**Background**

Plant operators need to see the inside of drained pipework too narrow for a person and too long for a push rod. The lines have risers, elbows in every plane and rough weld beads. We want a wheeled snake robot: a chain of wheeled links that drives itself through the pipe on a tether and sends back a picture. We expect to build 10 a year.

**Goals**

- Work in any round pipe of 75 to 100 mm bore, with no change of parts.
- Pull 40 N of drag from the tether and anything trailing, in dry or wet pipe.
- Climb a vertical pipe under its own weight, and stay where it is when the supply is cut.
- Pass 90° elbows, of long and short radius, lying in any plane.
- Travel at 70 mm/s or more.
- Show a lit video picture of the pipe ahead.

**Constraints**

- Weld beads stand up to 1.5 mm proud all round, so everything must pass a 72 mm ring in a 75 mm pipe.
- Mass no more than 2.2 kg, so that one person can feed it in and pull it back.
- The tether is given. It ends in an M12 eight-pole A-coded plug and a separate tow line with a loop. It supplies 24 V at no more than 2 A, and carries one RS-485 pair for commands and one pair for analogue video.
- The tow line must take all the pull; no electrical connection may be loaded by it.
- The pipe is drained first, but its walls stay wet and dirty. Standing water is excluded.
- The emergency stop is at the surface and cuts the 24 V.

# The design

**What the pipe demands**

The hard cases are 40 N of pull, a riser, and a 25 mm change of bore. At 1.9 kg the robot weighs 19 N. Standing on the floor of a wet pipe (friction 0.3) it would grip with 0.3 × 19 = 6 N. It has to press on opposite walls.

**Design decisions**

1. **A zigzag chain makes the wall force.** The alternative is a central body with three sprung drive arms. Three 20 mm motors side by side fill a 43 mm circle, which leaves 16 mm at the wall of a 75 mm pipe for an arm and wheel that must extend by 12.5 mm. A chain of four links folds alternately up and down instead, and its five axles touch opposite walls in turn. From a 75 to a 100 mm bore the offset between neighbouring axles goes from 9 to 39 mm.

2. **Springs fold the chain.** Motors on the pitch joints would have to hold about 1 N m continuously, twice the rating of the travel drive that already fills the link. Three torsion springs need no current. Flat wire, 2.8 mm radially by 1.1 mm, makes nearly 14 turns at 17.5 mm mean diameter. Its rate is 206,000 × 2.01 / 759 = 546 N mm/rad, or 9.5 N mm per degree. Wound 50° at the near stop, the springs give 0.86 to 0.94 N m in a 100 mm bore and 1.16 to 1.24 N m in a 75 mm bore. An octagonal anchor turns in steps of 45°, so the only lighter setting that keeps the springs wound at the near stop is 5°.

3. **The tyres lie on a sphere.** The axle must yaw and roll in a 75 mm bore. A plain cylinder of 25 mm radius and 61 mm overall width has corners at √(25² + 30.5²) = 39.4 mm, outside the pipe's 37.5 mm. Domed tyres on a 34 mm radius fit and can turn in any direction.

4. **Each link drives its own axle.** A 20 mm, 24 V gearmotor (246:1) lies along the link and turns the shaft through a 1:1 mitre pair. The middle axle takes about 4/11 of the driven axles' wall force, so at 40 N it needs 40 × 4/11 × 0.025 = 0.36 N m against 0.5 rated and 0.8 peak. The tooth force at 0.5 N m is 500 / 5.9 = 85 N on hardened teeth. The wall force points at the pipe's axis, so in a 75 mm bore it bends the shaft's 4 mm square end with about 22 N × 23 mm = 510 N mm, some 60 MPa in 303 stainless beside the screw's thread.

5. **Sideways bending does the rolling.** Bent into a helix, the chain rolls about the pipe's axis as it drives, so a roll motor isn't needed. Each link has a yaw joint of ±20°. A 13 mm gearmotor turns a bronze nut, and an M4 rod pushes a pin 9.5 mm beside the pivot.
   - At full yaw the lever shrinks to 8.2 mm, so 1 N m needs 122 N. At a thread friction of 0.15 that is 51 N mm at the nut, or 0.7 W at 11°/s from a 1.5 W motor.
   - The thread's 3.6° lead locks itself.
   - Two 686 bearings take the thrust. A floating tang keeps it out of the gearhead.

6. **The motor sets the link's length.** Its face is 17.5 mm ahead of the axle and it is 56 mm long. The base ends at 78 mm, the end block at 81 mm and the yaw pivot lies at 85 mm. The next axle is 25 mm further, which makes 110 mm. The travel motor is tilted by 4° toward the cover.

7. **One hollow joint serves wheel and fold.** A 27 mm barrel carries two 15 × 21 × 4 bearings. End brackets turn in them, the wheel shaft runs through them, and the spring surrounds the shaft. Flat toes on the brackets land on the base as stops, 90° down and 82° up.

8. **Electronics ride behind.** Two carriers, a pod and a tail follow on two flexible leads. The pod holds the fuse, surge suppressor and bus repeater. Each link's cover hides a motor board. The head carries the camera, the lamps and two free wheels.

9. **A rope takes the pull.** A 1 mm stainless rope runs inside both leads and through the pod, from the last pivot pin to a tow pin in the tail, where the tether's tow line is looped too. It is good for 500 N. Harnesses arch over the barrels, and their ties bear on slotted cleats. The middle joint and the hitch have slack loops.

**Making ten a year**

Nothing but the tyres justifies a mould.

- Link bases (6061-T6), swing brackets and end blocks (7075-T6): milled from bar, with rounded pocket corners.
- Barrels and front bracket (6061-T6), end brackets, arbors and spring seats (7075-T6): turned, then milled or drilled. These and the milled aluminium pieces are tumbled and anodised.
- Wheel shafts and idler stubs: turned 303 stainless. Pins and push rods: 420 stainless. Lead nuts and bushes: phosphor bronze.
- Wheel dishes: turned 6061-T6, with a square broached right through. Tyres: moulded NBR, shaped to leave the mould along the axle, then bonded.
- Springs: coiled, then hardened.
- Covers and pod shells: printed resin, open on one side; inserts are bonded because resin doesn't melt.
- Carriers and tail: milled acetal. Train wheels: turned acetal.
- Bought: motors, mitre gears, bearings, camera, sensors, connectors, rope fittings, shims and screws.

**Assembly and service**

1. Slide the travel motor in from the front and the swing motor from the rear; draw each up by two face screws.
2. Fit the lead nut with its bearings, the end block and the push rod.
3. Set the drive gear on its picked shim, then the dowel.
4. Build the axle off the base: near bracket, arbor, slack spring and seat into the barrel; then shaft, axle gear and far bracket.
5. Wind the near bracket by 50°, slide the barrel onto the dowel and screw it down. Add the swing bracket.
6. Fit the board, plug in the motors, the sensor and the tied harnesses, then fit the cover and the wheels.
7. Build the head, join it and the links by their pins, and string the train on its leads.

A cover comes off with four screws and a wheel with one.

**Check against the brief**

- **75 to 100 mm bore:** met for the rigid pieces. At 100 mm the joints fold to about 41°, well short of their stops. The soft harness loops at the middle joint and the hitch may rub in a 75 mm bore; to be tested.
- **40 N pull:** missed in wet 100 mm pipe. The driven tyres press with about 110 N, so they grip with 33 N at friction 0.3, and the pull itself straightens the zigzag; I estimate 23 N. I estimate 47 N in wet 75 mm pipe, and the full 40 N in dry 100 mm pipe at friction 0.7. All to be tested. Before release the springs must press at least 40 / 23 = 1.7 times as hard in a 100 mm bore, with about 1.6 N m. That takes a larger spring and barrel and a stronger yaw drive, and whether they fit a 75 mm bore and stay within 2.2 kg has to be worked out.
- **Riser:** to be tested. I estimate 29 N of lift in wet 100 mm pipe against 19 N of weight.
- **Holding without supply:** to be tested; protection from a fall is missed. There is no brake; the springs keep the grip and the gearheads' friction holds the wheels. If it slips in a riser entered from below, it falls on whoever feeds it in, so before release it needs a catch at the pipe's mouth, strong enough for a fall down the highest riser. The buyer has to name that riser's height and the shape of the pipes' ends; the catch's strength and its hold on the pipe then have to be worked out. The model doesn't have this catch yet, and it still has the smaller springs and barrels and the weaker yaw drives.
- **Elbows:** to be tested. The robot must first roll its covers to the outside of the bend. On the inside they rub, and in a short-radius 3 inch elbow they jam. The straight length that this roll takes has to be worked out, and the buyer asked how close together elbows in different planes lie; if they are closer, the covers must be lower.
- **70 mm/s:** met; 190°/s on a 25 mm radius gives 83 mm/s.
- **Picture:** to be tested.
- **72 mm ring:** met, narrowly, for the rigid pieces; the pod's wheels are the widest and need about 71 mm.
- **2.2 kg:** met at an estimated 1.9 kg.
- **24 V, 2 A:** met; 38 W is 1.6 A.
- **Tether and tow line:** the M12 socket matches, and the pull goes into the tow pin. That the plug hangs slack isn't shown: the buyer has to give the tow line's length, and its loop must fit round the 4 mm pin inside a 7 mm hole, which leaves 1.5 mm for the line on each side.
- **Wet, dirty walls:** to be tested. Nothing is sealed; gears, springs and lead screws rely on waterproof grease. The boards, plugs and motors have no protection yet; before release the boards need a coating, and the plugs and motors need seals.

Other weak spots, still open:

- The web between the two motor bores is only 0.5 mm at its thinnest; a trial base has to show that it survives boring.
- The springs reach about 1,600 MPa at the far stop. At the usual 0.7 of tensile strength that takes a steel of 2,300 MPa, and the model names no grade; the larger springs must be laid out for a named one.
- Yawing at a standstill in a wet 75 mm bore needs about 55 × 0.3 × 0.085 = 1.4 N m, the joint's peak, and more than that in a dry one, so the controller starts the wheels before it turns a yaw joint; whether 1.4 N m is then enough, above all in a dry pipe, is to be tested. The stronger yaw drive must be sized for the harder springs' wall force.

design.py (build123d, millimetres) builds the pieces and their assembly, and ends with product, the parts list, where each made piece names the folder of its shop programs. Its other words: bodies: what moves as one, the first standing still; joins: how the copies of a body hold; joints: a tree, each at 0 in the pose drawn; flexible: thin and springy; stops: copies that meet at the end of a range; loops: pins that close a linkage; couples: gears, screws, belts and cables; rolls: how it runs on the floor; springs: their two ends; cables: drawn only; order: each copy with the way it comes from, and how far; show: about six seconds of the product at work; along: threaded on before the wire is fixed; yearly: how many are made in a year; spec: the ratings, loads, sizes and flows of such a product; drives: what moves each axis; tools: tool points with their payload. Part 1 of 3:

FILE: design.py
"""Wheeled snake robot for 75 to 100 mm pipe: four links folded by three springs, a camera head and a towed train."""
from collections import defaultdict, namedtuple
from math import acos, asin, atan, atan2, cos, degrees, hypot, pi, radians, sin, sqrt, tan

from build123d import *


# A link's frame has its origin on the link's own axle: x across, -y toward the head, z toward the cover.
# The motor frame is that frame tilted about the axle. A swing bracket's frame lies on the axle ahead of its link.

# ---------------------------------------------------------------- chain and pose
LINK = 110                       # axle to axle
YAW_AT = 25                      # axle to the next link's pivot
YAW_RANGE = 20
TILT = 4                         # of the travel motor, toward the cover
FOLD_DOWN, FOLD_UP = 90, 82      # the skirts meet the base
HEAD_SLOPE = 45.1
FOLDS = (-FOLD_DOWN, FOLD_UP, -73.9, 40)
YAWS = (4, 4, 1.5, 1.5)
MOTOR = Rot(-TILT, 0, 0)

# ---------------------------------------------------------------- wheels
WHEEL_R, RIM_X, DOME_R = 25, 22.5, 34
TYRE_T, TYRE_BLEND, DISH_T = 1.5, 2, 1.5
HUB_X = 29                       # outer face of the dish
DISH_FLOOR_X = 27                # inner face, behind a shim
TYRE_HOLE, IDLER_TYRE_HOLE = 10, 13.4
SQUARE = 4                       # drives the wheel
SHAFT_D, SHAFT_BODY_D, SHAFT_END = 5, 6, 28.6
SHAFT_FLAT, SHAFT_FLAT_W = 2, 5  # for the gear's set screw
RING_LAND = 6.5                  # what may bear on a wheel bearing's inner ring
RING_RELIEF = 8.6                # what clears it
SLIP, RUN = 0.01, 0.04           # clearances, taken off the shaft
TIGHT = 0.006                    # interference on a ball bearing: k5 on a shaft, N7 in a seat
BONDED, PLASTIC_FIT = 0.03, 0.05 # play for retaining compound; interference in acetal
LEAD_IN = 0.3

# ---------------------------------------------------------------- bearings: bore, outside, width, inner ring's outside
WHEEL_BEARING = (5, 10, 4, 6.6)
PITCH_BEARING, PITCH_FLANGE = (15, 21, 4, 17), (23, 0.8)
NUT_BEARING = (6, 13, 5, 8.2)

# ---------------------------------------------------------------- barrel and end brackets
BARREL_R, BARREL_HALF = 13.5, 20.65                         # 0.1 of end play between the bearings' flanges
WINDOW_D, SIGHT_D, SIGHT_X = 16, 7, -7
DOWEL, DOWEL_X, DOWEL_IN_BARREL = (2, 5), 18.5, 1.9          # places the barrel along the axle, and with it the axle gear
BARREL_SCREW_X, BARREL_SCREW_ANGLE, BARREL_SCREW_SEAT = (-14.5, 0, 14.5), 45, 14.7
BOSS_X, SHOULDER_X, DISC_X, DISC_END = 17.5, 21.5, 22, 26.5
BOSS_FLOOR, SHOULDER_D = 21.8, 16.6
SKIRT_IN, SKIRT_R, SKIRT_X, DISC_CHAMFER = 13.8, 16.5, 12, 2.5
TOE_X, TOE_ANGLE, STOP_PLAY = 17, 48.5, 0.02                 # outside the barrel's screws, a flat toe at each end of a skirt lands on the base
# On the far side the axle gear's hub and set screw turn inside the octagon
ANCHORS, ANCHOR_FLATS, ANCHOR_CORNER = 8, 10.2, 1.3
SEAT_X = DISC_END - WHEEL_BEARING[2]

# ---------------------------------------------------------------- pitch spring with its arbor and seat
WIRE_H, WIRE_B = 2.8, 1.1        # flat wire, wound on edge, whose inner edge thickens to 1.2 in coiling: it stores twice what round wire would in this barrel
COIL_R, COIL_X, COIL_TURNS = 8.75, (-16.5, 1.2), 13          # the wire's middle at each end; whole turns
LEG_R, LEG_TIP_X, HOOK_R, HOOK_TIP = 1.8, 7, 3.2, 3.4
HOOK_ANGLE, PRELOAD = -45, 50    # the arbor's slot from the skirt's middle; the wind at the near stop
FREE_FOLDS = [PRELOAD + (FOLD_DOWN if fold < 0 else FOLD_UP) for fold in FOLDS[:3]]      # where each spring is slack
ARBOR_D, ARBOR_BORE, ARBOR_X, ARBOR_PLAY, HOOK_SLOT = 13.8, 6.5, (7.7, 17.1), 0.06, 2.9  # the coil closes to 14.1 at the far stop
SEAT_SLEEVE_X, SEAT_FLANGE_X, SEAT_SLOT, SEAT_SCREW_SEAT = -7.4, (COIL_X[1] + LEG_R, 8), 1.5, 13.2
SEAT_RELIEF = (0.4, -4)          # x and y of the flat that clears the drive gear
# 9.5 N mm a degree: 1.25 N m in a 75 mm bore, 0.95 in a 100 mm bore, and 2.1 N m (1,600 MPa) at the far stop, 222 degrees from slack.
# In wet pipe (friction 0.3) the robot tows 47 N in a 75 mm bore and 23 N in a 100 mm bore, where it lifts 29 N up a riser; it weighs 19 N.
# In a 100 mm bore the rated 40 N takes dry pipe (friction 0.7). The springs are drawn at their strongest setting; the arbor's other places are lighter.

# ---------------------------------------------------------------- base
BASE_NEAR, BASE_FAR, BASE_HALF, BASE_FRONT = -19, 20.5, 11.5, -78
CHEEK_Y = -8                     # where the seat's cheeks end
KEEL_Z, KEEL_X, KEEL_CHAMFER = -8.5, -1, 1.5
FLANK_X, FLANK_ANGLE, FLANK_Y = 12, 30, (-72, -23)
TRAVEL_X, TRAVEL_FACE, TRAVEL_D, TRAVEL_L, TRAVEL_BORE = 8.5, -17.5, 20, 56, 20.5
SWING_X, SWING_FACE, SWING_D, SWING_L, SWING_BORE = -9, -55.5, 13, 36, 13.5
Flange = namedtuple("Flange", "pilot_d pilot_l screw screw_r wall")
TRAVEL_FLANGE, SWING_FLANGE = Flange(10, 3, 2, 8, 3), Flange(6, 2, 1.6, 4.75, 1.7)
TRAVEL_SHAFT, TRAVEL_FLAT, TRAVEL_COLLAR_D = (4, 12), 1.5, 6
SWING_SHAFT, TANG = (3, 6.5), 2
SWING_LEAD_Y, SWING_GROOVE_D = -24.5, 4                                  # the lead lies in this groove as its motor slides in
NUT_Y, NUT_RELIEF = -59, 10.5
WELL_X, WELL_Y, WELL_Z, WELL_R = (-16, -6.5), (-54, -21.5), 2, 3          # the swing motor's leads rise here
VENT_X, VENT_Y, VENT_Z, VENT_R = (-14, 7), (-77, -72.5), 7, 2            # the leads of travel motor and yaw sensor rise here
BAY_X, BAY_Y = (VENT_X[0], -6), (VENT_Y[0], -63.5)                       # room for the sensor's socket
STOP_LEAN = 90 - FOLD_DOWN + TILT                                        # of the toes' faces
SKIRT_ANGLE = STOP_LEAN + degrees(acos((BASE_HALF + STOP_PLAY) / SKIRT_IN))

# ---------------------------------------------------------------- mitre gears
MODULE, TEETH, FACE, BACKLASH = 0.7, 20, 3, 0.08
GEAR_BACK, GEAR_HUB_D, GEAR_HUB_END, GEAR_SCREW_AT = 8.3, 9, 13, 10.7
GEAR_FRONT = 5.3
MESH_SHIM, PLAY_SHIM = 0.2, 0.3  # picked in steps of 0.05 at assembly: the first for the backlash, the second for the axle's end play

# ---------------------------------------------------------------- yaw joint
BLOCK_T, BLOCK_TOP, BLOCK_FAR_BOTTOM, BLOCK_CORNER = 3, 17, -6, 1.5
BLOCK_NOTCH_X, BLOCK_NOTCH_DEPTH, BLOCK_NOTCH_R = (-11, 5), 3, 2.5
BLOCK_SCREWS = ((18, 14.3), (18, -3.5), (-16.2, 9.5), (-16.2, -5.6))
PILOT_H = 1
LUG_R, LUG_HALF, BUSH_D = 4.2, 3.2, 6
PIVOT_D, PIVOT_THREAD, PIN_D, PIN_THREAD = 4.5, (3, 4.8), 3.5, (2.5, 4.7)      # each pin has a screw in both ends
PIN_X, PIN_AHEAD = -9.5, 2
NUT_L, NUT_COLLAR, NUT_THREAD, TANG_DEPTH = 20.5, (8, 8), 13, 3.5
TANG_SLOT = 2.2                  # the tang floats in it, so that only the nut's own bearings centre the nut
SPACER_BORE = 10.5
ROD_D, ROD_PITCH, ROD_END, ROD_RELIEF = 4, 0.7, 16, (3, 1.5)
ROD_HEAD_D, ROD_NOSE, ROD_NECK, ROD_HEAD_R, ROD_SLOT, ROD_HOLE = 9, -2.8, 3.5, 2.5, 2.4, 9.4
SWING_HALF, SWING_TOP, LIP_Y, BACK_Y = 18.5, 12, 12.5, 19
EAR_GAP, EAR_TOP, EAR_ROOT, PIVOT_EAR_R, PIN_EAR_R = 3.5, 6.5, (-14.5, 17.5), 3.5, 2.5
ROD_HEAD_T = 2 * EAR_GAP - 0.1   # the ears keep the rod from turning
SENSOR_X, SENSOR, MAGNET, MAGNET_DEPTH = 12, (4, 3), (5, 2), 1.5         # a Hall sensor in the end block reads the gap to a magnet in the bracket
NOTCH_Y, NOTCH_NARROW, NOTCH_WIDE, NOTCH_R = 17, 4.5, 11, 3
SKIRT_SCREW_X, SKIRT_SCREW_ANGLE, SKIRT_SCREW_SEAT = 15, 28, 19
PIVOT_Y = YAW_AT - LINK
BLOCK_FRONT = BASE_FRONT - BLOCK_T

# ---------------------------------------------------------------- cover and motor board, in the motor frame
COVER_NEAR, COVER_FAR, COVER_HEM, COVER_EAVES, COVER_TOP = -21, 9.5, -5.5, 14, 20
COVER_RIDGE, COVER_Y, COVER_SLOPES, COVER_WALL, COVER_BLEND = (-12, 3), (-78.5, -20), (4, 9), 1.3, 1.2
# Before an elbow the robot rolls its covers to the outside of the bend: on the inside they rub, and in a short-radius 3 inch elbow they jam.
SIDE_SCREW_Y, SIDE_SCREW_Z = (-31.5, -51.5, -71.5), -1.8
APRON_BEVEL, APRON_BEVEL_L = 0.8, 4.5                                    # at full yaw the tyre ahead runs past the apron's front edge
TOP_SCREW, TOP_SCREW_SEAT, TOP_BOSS_D, TOP_SCREW_WELL = (-4.3, -26), 15, 7, 5
FRONT_NOTCH, REAR_NOTCH, NOTCH_W = (-9, -76.5), (-13.5, -23.5), 9
CLEAT_X, CLEAT_Y, CLEAT_T, CLEAT_TOP, CLEAT_SLOT = (-9.5, -11.5), (-77.85, -27.3), 1.3, 16.5, 4.4      # front, rear: a tie on the harness bears on each
TIE, COVER_HOLE = (1, 1.8), 3                                            # a tie's thickness and width
LAMP, LAMP_D, LAMP_L = (-6.5, -47), 4, 4
BOARD_X, BOARD_Y, BOARD_T, BOARD_LIFT = (-17, 6), (-73, -31), 1, 0.5
BOARD_SCREWS = ((-1.3, -40.5), (-1.3, -63))
SOCKET_X, SOCKET_INSET, SWING_SOCKET, SENSOR_SOCKET = (-10, 1), 3.5, (-11.2, -37.5, 0), (-10, -67.5, 180)
BUS_Y, BUS_WIRE = (-64, -41), 0.8                                        # 7 mm are left between each bus plug and its tie, for the wires to gather
SOCKET_H, SOCKET_L, PLUG_L = 2.9, 4.3, 1.8                               # JST SH, side entry

# ---------------------------------------------------------------- head, in the first swing bracket's frame
ARM_IN, ARM_OUT, ARM_CHAMFER, BAR_Y, HEAD_CORNER = 17, 25, 2, 9.5, 2.6
SHELF_Z, SHELF_FRONT = (-3, 4), -14
WIRE_BUSH, WIRE_BUSH_Z = (4.4, 6.5, 5), 6.5                              # bore, outside, length; the plug goes straight through the hole into its socket
HEAD_SCREW, CAMERA_SCREW = (13, -7), (5.5, -4)
CAMERA_HALF, CAMERA_Y, CAMERA_H, CAMERA_GROOVE = 7.8, (-10.5, 9.3), 7, (-0.6, 1.5, 1)
LENS_D, LENS_L, WINDOW_T, LENS_Z = 5, 8, 0.5, 3.5
CAMERA_ROOM, CAMERA_ROOM_R, CAMERA_WIRE_D = (5.5, -1.2, 5.3), 2, 3       # half width, front, height
HEAD_SOCKET_Y, CAMERA_PADS_Y = 4.2, -0.2
STUB_FOOT, STUB_COLLAR, STUB_JOURNAL, STUB_BORE = (10, 1.5), 1.5, 3.7, 3.1
HUB_LIP, IDLER_HUB_D = 0.8, 13

# ---------------------------------------------------------------- train
TrainWheel = namedtuple("TrainWheel", "r width flat_r recess_d bulge")
CARRIER_WHEEL = TrainWheel(31, 12, 11, 15, 1.9)
POD_WHEEL = TrainWheel(25, 10.5, 9, 12, 1.5)
TAIL_WHEEL = TrainWheel(26, 11, 8, 12, 2.2)
TREAD = 1.2
RING_WIRE, RING_GROOVE, RING_LAND_W = 0.8, (10.8, 0.9), 1.1              # DIN 7993 B 10 snap ring
Block = namedtuple("Block", "half_x half_y half_z chamfer")
CARRIER, TAIL = Block(14.5, 9, 17, 4), Block(19.5, 15, 17, 8)
LEAD_D, CARRIER_BORE, CARRIER_MOUTH = 5, 10, 19                          # the bore passes the lead's plug, 9.4 across its corners
LEAD_Z, LEAD_SQUEEZE = (CARRIER_BORE - LEAD_D) / 2, 0.6                  # a set screw presses the lead to the top of it
POD_R, POD_HALF, POD_FLAT, POD_WAIST, POD_END_R, POD_WALL = 28, 48, 23, 26, 9, 2
POD_AXLE_Y, POD_AXLE_Z, POD_BOSS_D, POD_BOSS_X = 31, -6, 14, 17
AXLE_NUT, AXLE_NUT_FLANGE = (4, 4), (9, 1)                               # its flange bears on the inside of the boss
INSERT_PLAY = 0.2                # resin doesn't melt, so the inserts are bonded
POD_SCREW, POD_PILLAR_D, POD_SPIGOT, POD_SCREW_SEAT = (18, 10), 8.5, (6, 1.5), -7
SPIGOT_SEAT, SPIGOT_FREE, POD_SCREW_HOLE = 6.3, 7, 3.1                   # one round seat and one slot place the lid; the screws' holes are ISO 273 coarse
POD_BOARD, POD_BOARD_Z, POD_POST, POD_POST_D = (12.5, 26), -8, (9, 15), 6
GROMMET = (16, 11, 2)            # flange, neck, flange thickness
GLAND_THREAD = (12, 1.5)
TOW_PIN, TOW_HOLE_D, TOW_HOLE_Z = (4, 28), 7, -11                        # the lead's rope and the tether's tow line are both looped round this pin
ROPE_D, FERRULE, EYE_R, EYE_L = 1, (3.6, 2.4, 5), 3, 8                   # stainless wire rope, good for 500 N, with a crimped eye at each end
# where each module stands: x, y, heading
CARRIER_AT, POD_AT, TAIL_AT = ((-52, 440, 11), (-149, 696, 34)), (-88, 600, 20), (-194, 760, 37)
HARNESS_D, HARNESS_Z = 4, 14.6

PITCH = {1.6: 0.35, 2: 0.4, 2.5: 0.45, 3: 0.5, 4: 0.7}
X, Y, Z = Vector(1, 0, 0), Vector(0, 1, 0), Vector(0, 0, 1)
FROM_FLOOR, FROM_TOP = (Align.CENTER, Align.CENTER, Align.MIN), (Align.CENTER, Align.CENTER, Align.MAX)


# ================================================================ holes
Bore = namedtuple("Bore", "kind at along d depth lead pitch", defaults=(0, None))     # kind: drill, flat, ream or tap


def point(frame, *p):
    return (frame * Pos(*p)).position


def way(frame, *v):
    return point(frame, *v) - frame.position


def facing(at, direction):
    return Location(Plane(origin=Vector(at), z_dir=Vector(direction)))


def radial(angle):
    """A direction square to an axle, turned from +y toward +z."""
    return Vector(0, cos(radians(angle)), sin(radians(angle)))


def tilted(bores):
    """Holes of the motor frame, in the link's frame."""
    return [b._replace(at=point(MOTOR, *b.at), along=way(MOTOR, *b.along)) for b in bores]


def drilled(bore):
    """Diameter and full depth of a hole's drill."""
    if bore.kind != "tap":
        return bore.d, bore.depth
    pitch = bore.pitch or PITCH[bore.d]
    return round(bore.d - pitch - 0.001, 1) if bore.d > 3 else bore.d - pitch, bore.depth + 2 * pitch


def cut_holes(*groups):
    for bore in (b for group in groups for b in group):
        d, depth = drilled(bore)
        with Locations(facing(bore.at, bore.along)):
            Cylinder(bore.d / 2, bore.depth, align=FROM_FLOOR, mode=Mode.SUBTRACT)
            if bore.kind == "tap":
                Cylinder(d / 2, depth, align=FROM_FLOOR, mode=Mode.SUBTRACT)
            if bore.kind in ("drill", "tap"):
                with Locations((0, 0, depth)):
                    Cone(d / 2, 0, d / 2 * tan(radians(31)), align=FROM_FLOOR, mode=Mode.SUBTRACT)
            if bore.lead:
                Cone(bore.d / 2 + bore.lead, bore.d / 2, bore.lead, align=FROM_FLOOR, mode=Mode.SUBTRACT)


def outline(points, plane=Plane.XZ):
    """A closed sketch through points; a third number bends the edge to that point into an arc of that radius."""
    with BuildSketch(plane) as sketch:
        with BuildLine():
            for a, b in zip(points, points[1:] + points[:1]):
                RadiusArc(a[:2], b[:2], b[2]) if len(b) > 2 else Line(a[:2], b[:2])
        make_face()
    return sketch.sketch


def tube(bore, outside, z0, z1, lead=0):
    """Half section (r, z) of a sleeve with chamfered ends."""
    r = outside / 2
    rim = [(r - lead, z0), (r, z0 + lead), (r, z1 - lead), (r - lead, z1)] if lead else [(r, z0), (r, z1)]
    return [(bore / 2, z0), *rim, (bore / 2, z1)]


def turned(section):
    with BuildPart() as part:
        revolve(outline(section), Axis.Z)
    return part.part


def span(pair):
    return pair[1] - pair[0]


def middle(pair):
    return (pair[0] + pair[1]) / 2


# ================================================================ link base
def in_link(y, z):
    p = point(MOTOR, 0, y, z)
    return p.Y, p.Z


def base_height(y, z):
    """Height in the link's frame, at y, of the motor frame's plane z."""
    return z / cos(radians(TILT)) - y * tan(radians(TILT))


KEEL_START = (-BASE_HALF / cos(radians(TILT)) - KEEL_Z) / tan(radians(TILT))
CHEEK_Z = sqrt(BARREL_R ** 2 - CHEEK_Y ** 2)
BASE_PROFILE = [in_link(CHEEK_Y, CHEEK_Z), in_link(CHEEK_Y, BASE_HALF), (BASE_FRONT, base_height(BASE_FRONT, BASE_HALF)), (BASE_FRONT, KEEL_Z),
                (KEEL_START, KEEL_Z), in_link(CHEEK_Y, -BASE_HALF), in_link(CHEEK_Y, -CHEEK_Z)]
FLANK_DROP = (BASE_FAR - FLANK_X) * tan(radians(FLANK_ANGLE))
REACH = 20                       # radial holes start this far from the axle
MOUTH = -80                      # the travel motor's bore starts here


def face_screws(flange, x, y):
    return [Vector(x, y, s * flange.screw_r) for s in (1, -1)]


TRAVEL_SEAT, SWING_SEAT = TRAVEL_FACE + TRAVEL_FLANGE.wall, SWING_FACE - SWING_FLANGE.wall      # of the face screws' heads
DOWEL_Y = DOWEL_IN_BARREL - BARREL_R - DOWEL[1]
BASE_FRONT_HOLES = [Bore("ream", Vector(SWING_X, BASE_FRONT, 0), Y, NUT_BEARING[1], NUT_Y - BASE_FRONT, LEAD_IN),
                    *[Bore("tap", Vector(x, BASE_FRONT, z), Y, 2, 7.6 if x > FLANK_X else 3.7) for x, z in BLOCK_SCREWS]]      # the far two run out at the flank's step
SWING_FACE_HOLES = [*[Bore("flat", at, Y, d, y - NUT_Y) for d, y in ((3.2, SWING_SEAT), (2, SWING_FACE + 0.3)) for at in face_screws(SWING_FLANGE, SWING_X, NUT_Y)],
                    *[Bore("flat", Vector(SWING_X, NUT_Y, 0), Y, d, y - NUT_Y) for d, y in ((NUT_RELIEF, SWING_SEAT), (SWING_FLANGE.pilot_d, SWING_FACE + 0.3))]]
BASE_REAR_HOLES = [Bore("flat", Vector(SWING_X, CHEEK_Y, SWING_D / 2), -Y, SWING_GROOVE_D, CHEEK_Y - SWING_LEAD_Y),
                   Bore("flat", Vector(SWING_X, CHEEK_Y, 0), -Y, SWING_BORE, CHEEK_Y - SWING_FACE)]
BASE_MOTOR_HOLES = tilted([Bore("flat", (TRAVEL_X, MOUTH, 0), Y, TRAVEL_BORE, TRAVEL_FACE - MOUTH)])
TRAVEL_FACE_HOLES = tilted([*[Bore("flat", at, -Y, d, CHEEK_Y - y) for d, y in ((4.2, TRAVEL_SEAT), (2.2, TRAVEL_FACE - 0.3)) for at in face_screws(TRAVEL_FLANGE, TRAVEL_X, CHEEK_Y)],
                            Bore("ream", (TRAVEL_X, CHEEK_Y, 0), -Y, TRAVEL_FLANGE.pilot_d, CHEEK_Y - TRAVEL_FACE + 0.5),
                            Bore("flat", (DOWEL_X, CHEEK_Y, 0), -Y, DOWEL[0], CHEEK_Y - DOWEL_Y)])
BASE_TOP_HOLES = tilted([Bore("tap", (*TOP_SCREW, BASE_HALF), -Z, 2.5, 5.2), *[Bore("tap", (*p, BASE_HALF), -Z, 2, 4.2) for p in BOARD_SCREWS]])
BASE_SIDE_HOLES = tilted([Bore("tap", (BASE_NEAR, y, SIDE_SCREW_Z), X, 2.5, 5.5) for y in SIDE_SCREW_Y])
BARREL_WAYS = [radial(180 - side * BARREL_SCREW_ANGLE) for side in (1, -1)]
BASE_RADIAL_HOLES = [tilted([b for x in BARREL_SCREW_X for b in (Bore("flat", X * x + out * REACH, -out, 4.2, REACH - BARREL_SCREW_SEAT),
                                                                  Bore("drill", X * x + out * BARREL_SCREW_SEAT, -out, 2.2, 2))]) for out in BARREL_WAYS]


def make_link_base():
    with BuildPart() as base:
        extrude(outline([(*BASE_PROFILE[0], BARREL_R)] + BASE_PROFILE[1:], Plane.YZ.offset(BASE_NEAR)), BASE_FAR - BASE_NEAR, dir=X)
        keel_edges = [e for e in base.faces().sort_by(Axis.X)[0].edges() if e.center().Z < KEEL_Z + 0.01 and e.length > 10]
        chamfer(keel_edges, KEEL_CHAMFER)
        with Locations(MOTOR * Pos(KEEL_X, 0, -BASE_HALF)):                     # the keel lies only under the swing drive
            Box(30, 90, 10, align=(Align.MIN, Align.MAX, Align.MAX), mode=Mode.SUBTRACT)
        for side in (1, -1):                                                    # the far edges are bevelled to clear the pipe
            flank = [(FLANK_X, side * BASE_HALF), (BASE_FAR, side * (BASE_HALF - FLANK_DROP)), (BASE_FAR + 1, side * (BASE_HALF + 1)), (FLANK_X, side * (BASE_HALF + 1))]
            extrude(MOTOR * outline(flank, Plane.XZ.offset(-FLANK_Y[0])), span(FLANK_Y), dir=way(MOTOR, 0, 1, 0), mode=Mode.SUBTRACT)
        for xs, ys, floor, r in ((WELL_X, WELL_Y, WELL_Z, WELL_R), (VENT_X, VENT_Y, VENT_Z, VENT_R), (BAY_X, BAY_Y, VENT_Z, VENT_R)):
            with BuildSketch(MOTOR * Pos(middle(xs), middle(ys), floor)):
                RectangleRounded(span(xs), span(ys), r)
            extrude(amount=BASE_HALF, mode=Mode.SUBTRACT)
        cut_holes(BASE_FRONT_HOLES, SWING_FACE_HOLES, BASE_REAR_HOLES, BASE_MOTOR_HOLES, TRAVEL_FACE_HOLES, BASE_TOP_HOLES, BASE_SIDE_HOLES, *BASE_RADIAL_HOLES)
    return base.part


# ================================================================ barrel, in the motor frame
BARREL_BORE = PITCH_BEARING[1]
BARREL_SECTION = [(BARREL_BORE / 2 + LEAD_IN, -BARREL_HALF), *tube(0, 2 * BARREL_R, -BARREL_HALF, BARREL_HALF, LEAD_IN)[1:-1], (BARREL_BORE / 2 + LEAD_IN, BARREL_HALF),
                  (BARREL_BORE / 2, BARREL_HALF - LEAD_IN), (BARREL_BORE / 2, LEAD_IN - BARREL_HALF)]
BARREL_WINDOW = [Bore("flat", Vector(TRAVEL_X, -BARREL_R, 0), Y, WINDOW_D, 8), Bore("flat", Vector(DOWEL_X, -BARREL_R, 0), Y, DOWEL[0], DOWEL_IN_BARREL + 0.1)]
SEAT_SCREW_X = middle(SEAT_FLANGE_X)
BARREL_REAR_HOLES = [Bore("flat", Vector(x, BARREL_R, 0), -Y, d, depth) for x, d, depth in ((SIGHT_X, SIGHT_D, 5), (SEAT_SCREW_X, 5, BARREL_R - SEAT_SCREW_SEAT), (SEAT_SCREW_X, 2.6, 4))]
BARREL_RADIAL_HOLES = [[Bore("tap", X * x + out * BARREL_R, -out, 2, 4) for x in BARREL_SCREW_X] for out in BARREL_WAYS]


def make_barrel():
    with BuildPart() as barrel:
        revolve(outline([(z, r) for r, z in BARREL_SECTION], Plane.XY), Axis.X)
        cut_holes(BARREL_WINDOW, BARREL_REAR_HOLES, *BARREL_RADIAL_HOLES)
    return barrel.part


# ================================================================ end bracket: z is the distance from the robot's middle, the skirt lies toward +y
BOSS_R = (PITCH_BEARING[0] - SLIP) / 2
SKIRT_HOLES = [[Bore("tap", out * SKIRT_R + Z * SKIRT_SCREW_X, -out, 2.5, 3.8)] for out in (Y.rotate(Axis.Z, s * SKIRT_SCREW_ANGLE) for s in (1, -1))]


def octagon(flats, corner, z):
    with BuildSketch(Plane.XY.offset(z)) as sketch:
        RegularPolygon(flats / 2, ANCHORS, major_radius=False, rotation=180 / ANCHORS)
        fillet(sketch.vertices(), corner)
    return sketch.sketch


def skirt_arc(start, angle):
    """The skirt from z = start up to the disc, so many degrees to each side."""
    section = outline([(SKIRT_IN, start), (SKIRT_R, start), (SKIRT_R, DISC_X), (SKIRT_IN, DISC_X)], Plane.XZ.rotated((0, 0, 90 - angle)))
    with BuildPart() as arc:
        revolve(section, Axis.Z, 2 * angle)
    return arc.part


def make_end_bracket():
    seat = (WHEEL_BEARING[1] - TIGHT) / 2
    with BuildPart() as bracket:
        add(skirt_arc(TOE_X, TOE_ANGLE))
        for side in (1, -1):                                                    # the toes' faces, which lie flat on the base at the stops
            with Locations(Rot(0, 0, side * STOP_LEAN) * Pos(0, BASE_HALF + STOP_PLAY, TOE_X)):
                Box(SKIRT_R, SKIRT_R, DISC_X - TOE_X, align=(Align.MAX if side > 0 else Align.MIN, Align.MAX, Align.MIN), mode=Mode.SUBTRACT)
        add(skirt_arc(SKIRT_X, SKIRT_ANGLE))
        revolve(outline([(RING_RELIEF / 2, BOSS_X), (BOSS_R - LEAD_IN, BOSS_X), (BOSS_R, BOSS_X + LEAD_IN), (BOSS_R, SHOULDER_X), (SHOULDER_D / 2, SHOULDER_X),
                         (SHOULDER_D / 2, DISC_X), (SKIRT_R, DISC_X), (SKIRT_R, DISC_END - DISC_CHAMFER), (SKIRT_R - DISC_CHAMFER, DISC_END),
                         (seat + LEAD_IN, DISC_END), (seat, DISC_END - LEAD_IN), (seat, SEAT_X), (RING_RELIEF / 2, SEAT_X)]), Axis.Z)
        extrude(octagon(ANCHOR_FLATS, ANCHOR_CORNER, BOSS_X), BOSS_FLOOR - BOSS_X, mode=Mode.SUBTRACT)
        mouth = next(face for face in bracket.faces().filter_by(Plane.XY) if abs(face.center().Z - BOSS_X) < 0.01)
        chamfer(mouth.inner_wires()[0].edges(), LEAD_IN)
        cut_holes(*SKIRT_HOLES)
    return bracket.part


# ================================================================ swing bracket
def facet_y(z):
    """Where the seat of the skirt screws lies at height z."""
    return (SKIRT_SCREW_SEAT - z * sin(radians(SKIRT_SCREW_ANGLE))) / cos(radians(SKIRT_SCREW_ANGLE))


PIN_Y = YAW_AT - PIN_AHEAD
SKIRT_WAYS = [radial(side * SKIRT_SCREW_ANGLE) for side in (1, -1)]
SWING_SEAT_HOLES = [[Bore("drill", X * s * SKIRT_SCREW_X + out * SKIRT_SCREW_SEAT, -out, 2.7, 3.5) for s in (-1, 1)] for out in SKIRT_WAYS]
EAR_HOLES = [Bore("ream", Vector(*at, EAR_TOP), -Z, d, 2 * EAR_TOP + 1) for at, d in (((0, YAW_AT), PIVOT_D), ((PIN_X, PIN_Y), PIN_D))]
MAGNET_HOLE = [Bore("flat", Vector(SENSOR_X, BACK_Y, 0), -Y, MAGNET[0] + 0.1, MAGNET_DEPTH)]


def make_swing_bracket():
    lip_z = sqrt(SKIRT_R ** 2 - LIP_Y ** 2)
    upper = [(LIP_Y, lip_z), (LIP_Y, SWING_TOP), (facet_y(SWING_TOP), SWING_TOP), (facet_y(EAR_TOP), EAR_TOP), (BACK_Y, EAR_TOP)]
    with BuildPart() as bracket:
        profile = [(*upper[0], -SKIRT_R), *upper[1:], *[(y, -z) for y, z in reversed(upper)]]
        extrude(outline(profile, Plane.YZ), SWING_HALF, both=True)
        with BuildSketch(Plane.XY.offset(EAR_GAP), Plane.XY.offset(-EAR_TOP)):
            with BuildLine():
                root = Line(*[(x, BACK_Y) for x in EAR_ROOT])
                pivot = CenterArc((0, YAW_AT), PIVOT_EAR_R, 64, 46)
                pin = CenterArc((PIN_X, PIN_Y), PIN_EAR_R, 110, 40)
                Line(root @ 1, pivot @ 0), Line(pivot @ 1, pin @ 0), Line(pin @ 1, root @ 0)
            make_face()
        extrude(amount=EAR_TOP - EAR_GAP)
        with BuildSketch() as notch:                                            # the harness dips in here
            Polygon((-NOTCH_WIDE, LIP_Y - 1), (NOTCH_WIDE, LIP_Y - 1), (NOTCH_WIDE, LIP_Y), (NOTCH_NARROW, NOTCH_Y), (-NOTCH_NARROW, NOTCH_Y), (-NOTCH_WIDE, LIP_Y), align=None)
            fillet(notch.vertices().group_by(Axis.Y)[-1], NOTCH_R)
        extrude(amount=SWING_TOP, both=True, mode=Mode.SUBTRACT)
        cut_holes(EAR_HOLES, MAGNET_HOLE, *SWING_SEAT_HOLES)
    return bracket.part


# ================================================================ end block and swing drive
BLOCK_HOLES = [Bore("drill", Vector(SWING_X, BLOCK_FRONT, 0), Y, ROD_HOLE, 5), Bore("drill", Vector(SENSOR_X, BLOCK_FRONT, 0), Y, SENSOR[0] + 0.1, 4),
               *[Bore("drill", Vector(x, BLOCK_FRONT, z), Y, 2.2, 4) for x, z in BLOCK_SCREWS]]
LUG_HOLE = [Bore("ream", Vector(0, PIVOT_Y, -LUG_HALF), Z, BUSH_D, 2 * LUG_HALF + 1, LEAD_IN)]
PILOT_D = NUT_BEARING[1] - RUN


def make_end_block():
    c = BLOCK_CORNER
    face = [(BASE_NEAR + c, KEEL_Z), (KEEL_X, KEEL_Z), (KEEL_X + 5, BLOCK_FAR_BOTTOM), (BASE_FAR - c / 2, BLOCK_FAR_BOTTOM), (BASE_FAR, BLOCK_FAR_BOTTOM + c / 2),
            (BASE_FAR, BLOCK_TOP - c / 2), (BASE_FAR - c / 2, BLOCK_TOP), (BASE_NEAR + c, BLOCK_TOP), (BASE_NEAR, BLOCK_TOP - c), (BASE_NEAR, KEEL_Z + c)]
    with BuildPart() as block:
        extrude(outline(face, Plane.XZ.offset(-BASE_FRONT)), BLOCK_T, dir=-Y)
        with BuildSketch(Plane.XZ.offset(-BASE_FRONT)):                         # the wires pass here
            with Locations((middle(BLOCK_NOTCH_X), BLOCK_TOP)):
                RectangleRounded(span(BLOCK_NOTCH_X), 2 * BLOCK_NOTCH_DEPTH, BLOCK_NOTCH_R)
        extrude(amount=BLOCK_T, mode=Mode.SUBTRACT)
        with BuildSketch():
            with Locations((0, PIVOT_Y)):
                Circle(LUG_R)
                Rectangle(2 * LUG_R, BLOCK_FRONT - PIVOT_Y + 1, align=(Align.CENTER, Align.MIN))
        extrude(amount=LUG_HALF, both=True)
        with Locations(facing((SWING_X, BASE_FRONT, 0), Y)):                    # pilot, which also holds the front bearing
            Cylinder(PILOT_D / 2, PILOT_H, align=FROM_FLOOR)
        chamfer(block.faces().sort_by(Axis.Y)[-1].edges(), LEAD_IN)
        cut_holes(BLOCK_HOLES, LUG_HOLE)
    return block.part


BUSH_SECTION = tube(PIVOT_D, BUSH_D + 0.04, 0.08 - EAR_GAP, EAR_GAP - 0.08, 0.2)      # its bore closes 0.02 as it is pressed in
PIN_END = EAR_TOP + 0.05         # the screws seat on the pins, not on the ears
PIVOT_PIN_SECTION = tube(0, PIVOT_D - 0.05, -PIN_END, PIN_END, 0.2)
DRIVE_PIN_SECTION = tube(0, PIN_D - RUN, -PIN_END, PIN_END, 0.15)
SPACER_SECTION = tube(SPACER_BORE, NUT_BEARING[1] - 0.1, 0, NUT_COLLAR[1], 0.2)
JOURNAL_R, COLLAR_END = (NUT_BEARING[0] + TIGHT) / 2, NUT_BEARING[2] + NUT_COLLAR[1]
NUT_SECTION = [(0, 0), (JOURNAL_R - LEAD_IN, 0), (JOURNAL_R, LEAD_IN), (JOURNAL_R, NUT_BEARING[2]), (NUT_COLLAR[0] / 2, NUT_BEARING[2]), (NUT_COLLAR[0] / 2, COLLAR_END),
               (JOURNAL_R, COLLAR_END), (JOURNAL_R, NUT_L - LEAD_IN), (JOURNAL_R - LEAD_IN, NUT_L), (0, NUT_L)]
NUT_HOLE = Bore("tap", Z * NUT_L, -Z, ROD_D, NUT_THREAD)
ROD_THREAD_START = ROD_NECK + ROD_RELIEF[1]
ROD_SECTION = [(0, ROD_NOSE), (ROD_HEAD_D / 2 - ROD_HEAD_R, ROD_NOSE), (ROD_HEAD_D / 2, ROD_NOSE + ROD_HEAD_R, -ROD_HEAD_R), (ROD_HEAD_D / 2, ROD_NECK),
               (ROD_RELIEF[0] / 2, ROD_NECK), (ROD_RELIEF[0] / 2, ROD_THREAD_START), (ROD_D / 2, ROD_THREAD_START), (ROD_D / 2, ROD_END - 0.5), (ROD_D / 2 - 0.5, ROD_END), (0, ROD_END)]


def make_pivot_bush():
    return turned(BUSH_SECTION)


def end_threads(d, depth):
    return [Bore("tap", Z * s * PIN_END, Z * -s, d, depth) for s in (1, -1)]


def ear_pin(section, thread):
    with BuildPart() as pin:
        revolve(outline(section), Axis.Z)
        cut_holes(end_threads(*thread))
    return pin.part


def make_pivot_pin():
    return ear_pin(PIVOT_PIN_SECTION, PIVOT_THREAD)


def make_drive_pin():
    return ear_pin(DRIVE_PIN_SECTION, PIN_THREAD)


def make_bearing_spacer():
    return turned(SPACER_SECTION)


def make_lead_nut():
    with BuildPart() as nut:
        revolve(outline(NUT_SECTION), Axis.Z)
        Box(2 * NUT_BEARING[0], TANG_SLOT, TANG_DEPTH, align=FROM_FLOOR, mode=Mode.SUBTRACT)      # takes the motor's tang
        cut_holes([NUT_HOLE])
    return nut.part


def make_push_rod():
    with BuildPart() as rod:
        revolve(outline(ROD_SECTION), Axis.Z)
        Box(2 * ROD_HEAD_D, ROD_HEAD_T, 3 * ROD_END, mode=Mode.INTERSECT)
        with BuildSketch(Plane.XZ):
            SlotCenterToCenter(ROD_SLOT, PIN_D)
        extrude(amount=ROD_HEAD_T, both=True, mode=Mode.SUBTRACT)
    return rod.part


# ================================================================ wheel shaft, wheels and idler stubs
GEAR_SHOULDER = TRAVEL_X + GEAR_FRONT - PLAY_SHIM
SHAFT_R = (SHAFT_D - SLIP) / 2
SHAFT_SECTION = [(0, -SHAFT_END), (SHAFT_R - LEAD_IN, -SHAFT_END), (SHAFT_R, LEAD_IN - SHAFT_END), (SHAFT_R, -SEAT_X), (SHAFT_BODY_D / 2, -SEAT_X), (SHAFT_BODY_D / 2, GEAR_SHOULDER),
                 (SHAFT_R, GEAR_SHOULDER), (SHAFT_R, SHAFT_END - LEAD_IN), (SHAFT_R - LEAD_IN, SHAFT_END), (0, SHAFT_END)]
SHAFT_HOLES = [Bore("tap", Z * s * SHAFT_END, Z * -s, 2.5, 6) for s in (1, -1)]
SQUARE_START = DISH_FLOOR_X - 0.3


def make_wheel_shaft():
    with BuildPart() as shaft:
        revolve(outline(SHAFT_SECTION), Axis.Z)
        with BuildSketch(Plane.XY.offset(SQUARE_START), Plane.XY.offset(-SHAFT_END)):
            Circle(SHAFT_D)
            Rectangle(SQUARE - RUN, SQUARE - RUN, mode=Mode.SUBTRACT)
        extrude(amount=SHAFT_END - SQUARE_START, mode=Mode.SUBTRACT)
        with Locations((0, SHAFT_FLAT, TRAVEL_X + GEAR_SCREW_AT)):
            Box(SHAFT_D, 1, SHAFT_FLAT_W, align=(Align.CENTER, Align.MIN, Align.CENTER), mode=Mode.SUBTRACT)
        cut_holes(SHAFT_HOLES)
    return shaft.part


def on_dome(r, x):
    return sqrt(r ** 2 - x ** 2), x


DISH_OUT, DISH_IN = DOME_R - TYRE_T, DOME_R - TYRE_T - DISH_T
TYRE_X = HUB_X + TYRE_T
IDLER_SEAT_X = TYRE_X - WHEEL_BEARING[2]
IDLER_FLOOR_X = IDLER_SEAT_X - HUB_LIP


def dish_shell(floor):
    return [on_dome(DISH_IN, floor), (*on_dome(DISH_IN, RIM_X), DISH_IN), on_dome(DISH_OUT, RIM_X), (*on_dome(DISH_OUT, HUB_X), -DISH_OUT)]


def make_wheel_dish():
    with BuildPart() as dish:
        revolve(outline([(0, DISH_FLOOR_X), *dish_shell(DISH_FLOOR_X), (0, HUB_X)]), Axis.Z)
        Box(SQUARE, SQUARE, 2 * DOME_R, mode=Mode.SUBTRACT)
    return dish.part


def bearing_seat(face, floor, fit):
    """Half section of a hub's bore, from its outer face inward, for a wheel bearing."""
    r = (WHEEL_BEARING[1] + fit) / 2
    return [(r + LEAD_IN, face), (r, face - LEAD_IN), (r, floor), (RING_RELIEF / 2, floor), (RING_RELIEF / 2, floor - HUB_LIP)]


def make_idler_dish():
    return turned([*dish_shell(IDLER_FLOOR_X), (IDLER_HUB_D / 2, HUB_X), (IDLER_HUB_D / 2, TYRE_X), *bearing_seat(TYRE_X, IDLER_SEAT_X, BONDED)])


def tyre_section(hole):
    blend = on_dome(DOME_R - TYRE_BLEND, TYRE_X - TYRE_BLEND)                   # centre of the round between dome and flat
    return [(hole / 2, HUB_X), on_dome(DISH_OUT, HUB_X), (*on_dome(DISH_OUT, RIM_X), DISH_OUT), (WHEEL_R, RIM_X), (WHEEL_R, on_dome(DOME_R, WHEEL_R)[0]),
            (*(v * DOME_R / (DOME_R - TYRE_BLEND) for v in blend), -DOME_R), (blend[0], TYRE_X, -TYRE_BLEND), (hole / 2, TYRE_X)]


def make_tyre():
    return turned(tyre_section(TYRE_HOLE))


def make_idler_tyre():
    return turned(tyre_section(IDLER_TYRE_HOLE))


STUB_END = STUB_COLLAR + STUB_JOURNAL
FOOT_R = (STUB_FOOT[0] - RUN) / 2
STUB_SECTION = [(STUB_BORE / 2, -STUB_FOOT[1]), (FOOT_R - LEAD_IN, -STUB_FOOT[1]), (FOOT_R, LEAD_IN - STUB_FOOT[1]), (FOOT_R, 0), (RING_LAND / 2, 0), (RING_LAND / 2, STUB_COLLAR),
                (SHAFT_R, STUB_COLLAR), (SHAFT_R, STUB_END - LEAD_IN), (SHAFT_R - LEAD_IN, STUB_END), (STUB_BORE / 2, STUB_END)]


def make_idler_stub():
    return turned(STUB_SECTION)


def stub_holes(face, side, depth=9):
    """Seat and thread for an idler stub, in the face at x = side * face."""
    return [Bore("flat", X * side * face, X * -side, *STUB_FOOT), Bore("tap", X * side * face, X * -side, 3, depth)]


# ================================================================ pitch springs, in the motor frame
HOOK_LEAD = degrees(asin(HOOK_R / (COIL_R - HOOK_R)))       # from the coil's end to the hook, which points at the axle
HOOK_KNEE = (COIL_R - HOOK_R) * cos(radians(HOOK_LEAD))     # the hook is straight from this radius inward


def winding(fold):
    """A spring is wound so that straightening its joint tightens it."""
    return 1 if fold < 0 else -1


def coil_angle(fold):
    """Degrees of wire in the coil as it sits at that fold."""
    return COIL_TURNS * 360 + (winding(fold) * (fold + TILT) + HOOK_ANGLE - HOOK_LEAD + 90) % 360


def coil_pitch(fold):
    return span(COIL_X) * 360 / coil_angle(fold)


def spring_wire(fold):
    """From the leg in the seat, through the coil, to the hook in the arbor."""
    hand, first = winding(fold), radial(-90 * winding(fold))
    start = X * COIL_X[1] + first * COIL_R
    helix = Plane(origin=X * COIL_X[1], x_dir=first, z_dir=-X) * Edge.make_helix(coil_pitch(fold), span(COIL_X), COIL_R, lefthand=hand > 0)
    leg, out = start + (X - Y) * LEG_R, radial(fold + TILT + hand * HOOK_ANGLE)
    knee, tip = (X * COIL_X[0] + out * r for r in (HOOK_KNEE, HOOK_TIP))
    return [Edge.make_line((LEG_TIP_X, leg.Y, leg.Z), leg), Edge.make_tangent_arc(leg, -X, start), helix,
            Edge.make_tangent_arc(helix @ 1, radial(hand * (coil_angle(fold) % 360)), knee), Edge.make_line(knee, tip)]


def pitch_spring(fold):
    wire = spring_wire(fold)
    with BuildPart() as spring:
        for path, start, along in ((wire[:2], wire[0] @ 0, -X), (wire[2:3], wire[2] @ 0, Y), (wire[3:], wire[3] @ 0, wire[3] % 0)):
            with BuildSketch(Plane(origin=start, x_dir=Y if along == -X else X, z_dir=along)):
                Rectangle(WIRE_B, WIRE_H)
            sweep(path=Wire(path), is_frenet=len(path) == 1)
    return spring.part


def make_front_spring():
    return pitch_spring(FOLDS[0])


def make_middle_spring():
    return pitch_spring(FOLDS[1])


def make_rear_spring():
    return pitch_spring(FOLDS[2])


SPIGOT = (ANCHOR_FLATS - ARBOR_PLAY, ANCHOR_CORNER + 0.2)
ARBOR_SECTION = tube(ARBOR_BORE, ARBOR_D, *ARBOR_X, LEAD_IN)


def make_spring_arbor():
    """In the end bracket's frame. It carries the coil, so that the hook's pull stays off the barrel."""
    with BuildPart() as arbor:
        revolve(outline(ARBOR_SECTION), Axis.Z)
        with BuildSketch(Plane.XY.offset(ARBOR_X[0])):                          # the hook's slot, whose rounded lips suit either hand
            Rectangle(HOOK_SLOT, ARBOR_D, align=(Align.CENTER, Align.MIN))
            with Locations((0, HOOK_KNEE)):
                Rectangle(2 * HOOK_R, ARBOR_D, align=(Align.CENTER, Align.MIN))
            with Locations(*both((HOOK_R, HOOK_KNEE))):
                Circle(HOOK_R - HOOK_SLOT / 2, mode=Mode.SUBTRACT)
        extrude(amount=span(ARBOR_X), mode=Mode.SUBTRACT)
        extrude(octagon(*SPIGOT, ARBOR_X[1]), BOSS_FLOOR - ARBOR_X[1])
        chamfer(arbor.faces().sort_by(Axis.Z)[-1].edges(), LEAD_IN)
        Cylinder(ARBOR_BORE / 2, BOSS_FLOOR, align=FROM_FLOOR, mode=Mode.SUBTRACT)
    return arbor.part


SEAT_R = (BARREL_BORE - RUN) / 2
SEAT_SECTION = [(ARBOR_BORE / 2, SEAT_SLEEVE_X), (ARBOR_D / 2 - LEAD_IN, SEAT_SLEEVE_X), (ARBOR_D / 2, SEAT_SLEEVE_X + LEAD_IN), (ARBOR_D / 2, SEAT_FLANGE_X[0]),
                (SEAT_R, SEAT_FLANGE_X[0]), (SEAT_R, SEAT_FLANGE_X[1] - LEAD_IN), (SEAT_R - LEAD_IN, SEAT_FLANGE_X[1]), (ARBOR_BORE / 2, SEAT_FLANGE_X[1])]
SEAT_HOLE = [Bore("tap", Vector(SEAT_SCREW_X, SEAT_R, 0), -Y, 2.5, 4.2)]
LEG_SLOT_Y, LEG_SLOT_Z = (WIRE_B - SEAT_SLOT) / 2 - LEG_R, COIL_R - WIRE_H / 2      # the leg bears on the slot's rear wall


def make_spring_seat():
    """In the motor frame. It carries the coil's other half, and holds the leg in one of two slots, by the spring's hand."""
    with BuildPart() as seat:
        revolve(outline([(z, r) for r, z in SEAT_SECTION], Plane.XY), Axis.X)
        with Locations((*SEAT_RELIEF, 0)):
            Box(BARREL_BORE, BARREL_BORE, BARREL_BORE, align=(Align.MIN, Align.MAX, Align.CENTER), mode=Mode.SUBTRACT)
        with BuildSketch(Plane.YZ.offset(SEAT_FLANGE_X[0])):
            with Locations(*[(LEG_SLOT_Y, s * SEAT_R) for s in (1, -1)]):
                SlotCenterToCenter(2 * (SEAT_R - LEG_SLOT_Z), SEAT_SLOT, rotation=90)
        extrude(amount=span(SEAT_FLANGE_X), mode=Mode.SUBTRACT)
        cut_holes(SEAT_HOLE)
    return seat.part


# ================================================================ link cover and boards
def roof(wall):
    """The cover's body above the base, less a wall."""
    lean = wall * 0.45
    eaves, top, floor = COVER_EAVES - lean, COVER_TOP - wall, BASE_HALF - wall
    near = BASE_NEAR if wall else COVER_NEAR
    front, rear = COVER_Y[0] + wall, COVER_Y[1] - wall
    across = [(near, floor), (near, eaves), (COVER_RIDGE[0] + lean, top), (COVER_RIDGE[1] - lean, top), (COVER_FAR - wall, eaves), (COVER_FAR - wall, floor)]
    along = [(front, floor), (front, eaves), (front + COVER_SLOPES[0], top), (rear - COVER_SLOPES[1] + lean, top), (rear, eaves), (rear, floor)]
    with BuildPart() as body:
        extrude(outline(across), -COVER_Y[0], dir=-Y)
        extrude(outline(along, Plane.YZ), 30, both=True, mode=Mode.INTERSECT)
        if not wall:
            fillet([edge for edge in body.edges() if edge.center().Z > floor + 0.1], COVER_BLEND)
    return body.part

def make_link_cover():
    outside, room = roof(0), roof(COVER_WALL)
    with BuildPart() as cover:
        add(outside)
        add(room, mode=Mode.SUBTRACT)
        with Locations((COVER_NEAR, COVER_Y[0], COVER_HEM)):                    # apron over the base's near side
            Box(BASE_NEAR - COVER_NEAR, span(COVER_Y), BASE_HALF - COVER_HEM, align=Align.MIN)
        with BuildSketch(Plane.XY.offset(COVER_HEM)):                           # bevel on its front edge
            with Locations((COVER_NEAR, COVER_Y[0])):
                Polygon((0, 0), (APRON_BEVEL, 0), (0, APRON_BEVEL_L), align=None)
        extrude(amount=COVER_TOP - COVER_HEM, mode=Mode.SUBTRACT)
        add(Pos(*TOP_SCREW, BASE_HALF) * Solid.make_cylinder(TOP_BOSS_D / 2, COVER_TOP - BASE_HALF) & outside)
        with BuildSketch(Plane.XY.offset(BASE_HALF)):                           # notches for the harness
            for (x, y), out in ((FRONT_NOTCH, -1), (REAR_NOTCH, 1)):
                with Locations((x, y + out * 5)):
                    SlotCenterToCenter(10, NOTCH_W, rotation=90)
        extrude(amount=COVER_TOP, mode=Mode.SUBTRACT)
        with BuildSketch(Plane.XY.offset(BASE_HALF)):                           # slotted cleats across both notches
            for x, y in zip(CLEAT_X, CLEAT_Y):
                with Locations((BASE_NEAR, y)):
                    Rectangle(x - BASE_NEAR + CLEAT_SLOT + 0.8, CLEAT_T, align=(Align.MIN, Align.CENTER))
                with Locations((x, y)):
                    Rectangle(CLEAT_SLOT, 2 * CLEAT_T, mode=Mode.SUBTRACT)
        add(extrude(amount=CLEAT_TOP - BASE_HALF, mode=Mode.PRIVATE) & outside)
        cut_holes([Bore("flat", (*TOP_SCREW, COVER_TOP), -Z, TOP_SCREW_WELL, COVER_TOP - TOP_SCREW_SEAT), Bore("flat", (*TOP_SCREW, COVER_TOP), -Z, COVER_HOLE, COVER_TOP),
                   Bore("flat", (*LAMP, COVER_TOP), -Z, LAMP_D + 0.3, 2 * COVER_WALL), *[Bore("flat", (COVER_NEAR, y, SIDE_SCREW_Z), X, COVER_HOLE, 3) for y in SIDE_SCREW_Y]])
    return cover.part


def board(xs, ys, corner, holes):
    with BuildPart() as laminate:
        with BuildSketch():
            with Locations((middle(xs), middle(ys))):
                RectangleRounded(span(xs), span(ys), corner)
            for x, y, d in holes:
                with Locations((x, y)):
                    Circle(d / 2, mode=Mode.SUBTRACT)
        extrude(amount=BOARD_T)
    return laminate.part


def both(p):
    return [(s * p[0], p[1]) for s in (-1, 1)]


def corners(p):
    return both((p[0], -p[1])) + both(p)


MOTOR_BOARD = (BOARD_X, BOARD_Y, 1, [(*p, 2.2) for p in BOARD_SCREWS])
HEAD_BOARD = ((0.4 - ARM_IN, ARM_IN - 0.4), (SHELF_FRONT, BAR_Y - 0.3), HEAD_CORNER, [(*p, 2.7) for p in both(HEAD_SCREW)] + [(*p, 2.2) for p in both(CAMERA_SCREW)])
SUPPLY_BOARD = ((-POD_BOARD[0], POD_BOARD[0]), (-POD_BOARD[1], POD_BOARD[1]), 2, [(*p, 2.2) for p in corners(POD_POST)])
# sockets: x, y and turn; unturned, a socket's mouth faces -y
BUS_FRONT, BUS_REAR = (SOCKET_X[0], BUS_Y[0], 0), (SOCKET_X[0], BUS_Y[1], 180)
TRAVEL_SOCKET = (SOCKET_X[1], BOARD_Y[0] + SOCKET_INSET, 0)
POD_SOCKETS = [(0, SOCKET_INSET - POD_BOARD[1], 0), (0, POD_BOARD[1] - SOCKET_INSET, 180)]
HEAD_SOCKET = (0, HEAD_SOCKET_Y, 180)


def make_motor_board():
    return board(*MOTOR_BOARD)


def make_lamp_board():
    return board(*HEAD_BOARD)


def make_supply_board():
    return board(*SUPPLY_BOARD)


# ================================================================ head
BOARD_Z = SHELF_Z[1] + BOARD_T
FRONT_SECTION = tube(0, 2 * SKIRT_R, -ARM_OUT, ARM_OUT, ARM_CHAMFER)
FRONT_STUB_HOLES = [stub_holes(ARM_OUT, side) for side in (1, -1)]
FRONT_RADIAL_HOLES = [[Bore("tap", X * s * SKIRT_SCREW_X + out * SKIRT_R, -out, 2.5, 3.2) for s in (-1, 1)] for out in SKIRT_WAYS]
SHELF_HOLES = [*[Bore("tap", Vector(*p, SHELF_Z[1]), -Z, 2.5, 4.7) for p in both(HEAD_SCREW)], *[Bore("drill", Vector(*p, SHELF_Z[1]), -Z, 2.2, 8) for p in both(CAMERA_SCREW)]]
HEAD_WIRE_HOLE = [Bore("drill", Vector(0, SKIRT_R, WIRE_BUSH_Z), -Y, WIRE_BUSH[1], SKIRT_R - BAR_Y + 0.2)]


def make_front_bracket():
    with BuildPart() as bracket:
        revolve(outline([(z, r) for r, z in FRONT_SECTION], Plane.XY), Axis.X)
        with BuildSketch(Plane.XY.offset(SHELF_Z[1]), Plane.XY.offset(SHELF_Z[0] - SKIRT_R)):      # leaves two arms, a bar and a shelf
            with Locations((0, BAR_Y)):
                RectangleRounded(2 * ARM_IN, 2 * SKIRT_R, HEAD_CORNER, align=(Align.CENTER, Align.MAX))
        extrude(amount=SKIRT_R, mode=Mode.SUBTRACT)
        with Locations((0, SHELF_FRONT, 0)):
            Box(2 * ARM_IN, 5, 2 * SKIRT_R, align=(Align.CENTER, Align.MAX, Align.CENTER), mode=Mode.SUBTRACT)
        with Locations((0, 0, SWING_TOP + 5), (0, 0, -SWING_TOP - 5)):
            Box(2 * ARM_IN, 2 * SKIRT_R, 10, mode=Mode.SUBTRACT)
        cut_holes(*FRONT_STUB_HOLES, *FRONT_RADIAL_HOLES, SHELF_HOLES, HEAD_WIRE_HOLE)
    return bracket.part


CAMERA_BORES = [Bore("flat", Vector(0, CAMERA_Y[0], LENS_Z), Y, LENS_D + 0.1, LENS_L + WINDOW_T), Bore("drill", Vector(0, CAMERA_Y[0], LENS_Z), Y, CAMERA_WIRE_D, 10.5)]
CAMERA_FEET = [Bore("tap", Vector(*p, 0), Z, 2, 4.7) for p in both(CAMERA_SCREW)]


def make_camera_housing():
    with BuildPart() as housing:
        with Locations((0, middle(CAMERA_Y), 0)):
            Box(2 * CAMERA_HALF, span(CAMERA_Y), CAMERA_H, align=FROM_FLOOR)
        with Locations((0, CAMERA_GROOVE[0], CAMERA_H)):
            Box(2 * CAMERA_HALF, *CAMERA_GROOVE[1:], align=FROM_TOP, mode=Mode.SUBTRACT)
        with BuildSketch():                                                     # room for the head's plug
            with Locations((0, CAMERA_ROOM[1])):
                RectangleRounded(2 * CAMERA_ROOM[0], span(CAMERA_Y), CAMERA_ROOM_R, align=(Align.CENTER, Align.MIN))
        extrude(amount=CAMERA_ROOM[2], mode=Mode.SUBTRACT)
        cut_holes(CAMERA_BORES, CAMERA_FEET)
    return housing.part


# ================================================================ train
RING_Z = HUB_LIP + WHEEL_BEARING[2]


def train_wheel_section(w):
    """z = 0 is the wheel's inner face."""
    chord = hypot(w.r - w.flat_r, w.width - TREAD)
    crown = round(chord ** 2 / (8 * w.bulge) + w.bulge / 2)
    mouth = RING_Z + RING_GROOVE[1] + RING_LAND_W
    return [(w.r, 0), (w.r, TREAD), (w.flat_r, w.width, -crown), (w.recess_d / 2, w.width), (w.recess_d / 2, mouth), *bearing_seat(mouth, HUB_LIP, -PLASTIC_FIT)]


def train_wheel(w):
    with BuildPart() as wheel:
        revolve(outline(train_wheel_section(w)), Axis.Z)
        with Locations((0, 0, RING_Z)):
            Cylinder(RING_GROOVE[0] / 2, RING_GROOVE[1], align=FROM_FLOOR, mode=Mode.SUBTRACT)
    return wheel.part


def make_carrier_wheel():
    return train_wheel(CARRIER_WHEEL)


def make_pod_wheel():
    return train_wheel(POD_WHEEL)


def make_tail_wheel():
    return train_wheel(TAIL_WHEEL)


def chamfered_block(b, *holes):
    with BuildPart() as block:
        Box(2 * b.half_x, 2 * b.half_y, 2 * b.half_z)
        chamfer(block.edges().filter_by(Axis.X), b.chamfer)
        cut_holes(*holes)
    return block.part


CARRIER_STUB_HOLES = [stub_holes(CARRIER.half_x, side, CARRIER.half_x - CARRIER_BORE / 2 + 1.5) for side in (1, -1)]
CARRIER_MOUTHS = [[Bore("drill", Y * s * CARRIER.half_y, Y * -s, CARRIER_BORE, CARRIER.half_y + 1, (CARRIER_MOUTH - CARRIER_BORE) / 2)] for s in (1, -1)]
CARRIER_CLAMP = [Bore("tap", Z * -CARRIER.half_z, Z, 3, 14.5)]
TAIL_STUB_HOLES = [stub_holes(TAIL.half_x, side) for side in (1, -1)]
TAIL_BORE = [Bore("tap", Y * -TAIL.half_y, Y, GLAND_THREAD[0], 2 * TAIL.half_y + 3.5, 0, GLAND_THREAD[1]),
             Bore("flat", Vector(0, -TAIL.half_y, TOW_HOLE_Z), Y, TOW_HOLE_D, 2 * TAIL.half_y + 1)]
TOW_PIN_HOLES = [Bore("drill", Z * -TAIL.half_z, Z, *TOW_PIN), Bore("drill", Z * TAIL.half_z, -Z, 3, 2 * TAIL.half_z - TOW_PIN[1])]      # a punch drives the pin out from above


def make_carrier():
    return chamfered_block(CARRIER, *CARRIER_STUB_HOLES, *CARRIER_MOUTHS, CARRIER_CLAMP)


def make_tail_body():
    return chamfered_block(TAIL, *TAIL_STUB_HOLES, TAIL_BORE, TOW_PIN_HOLES)
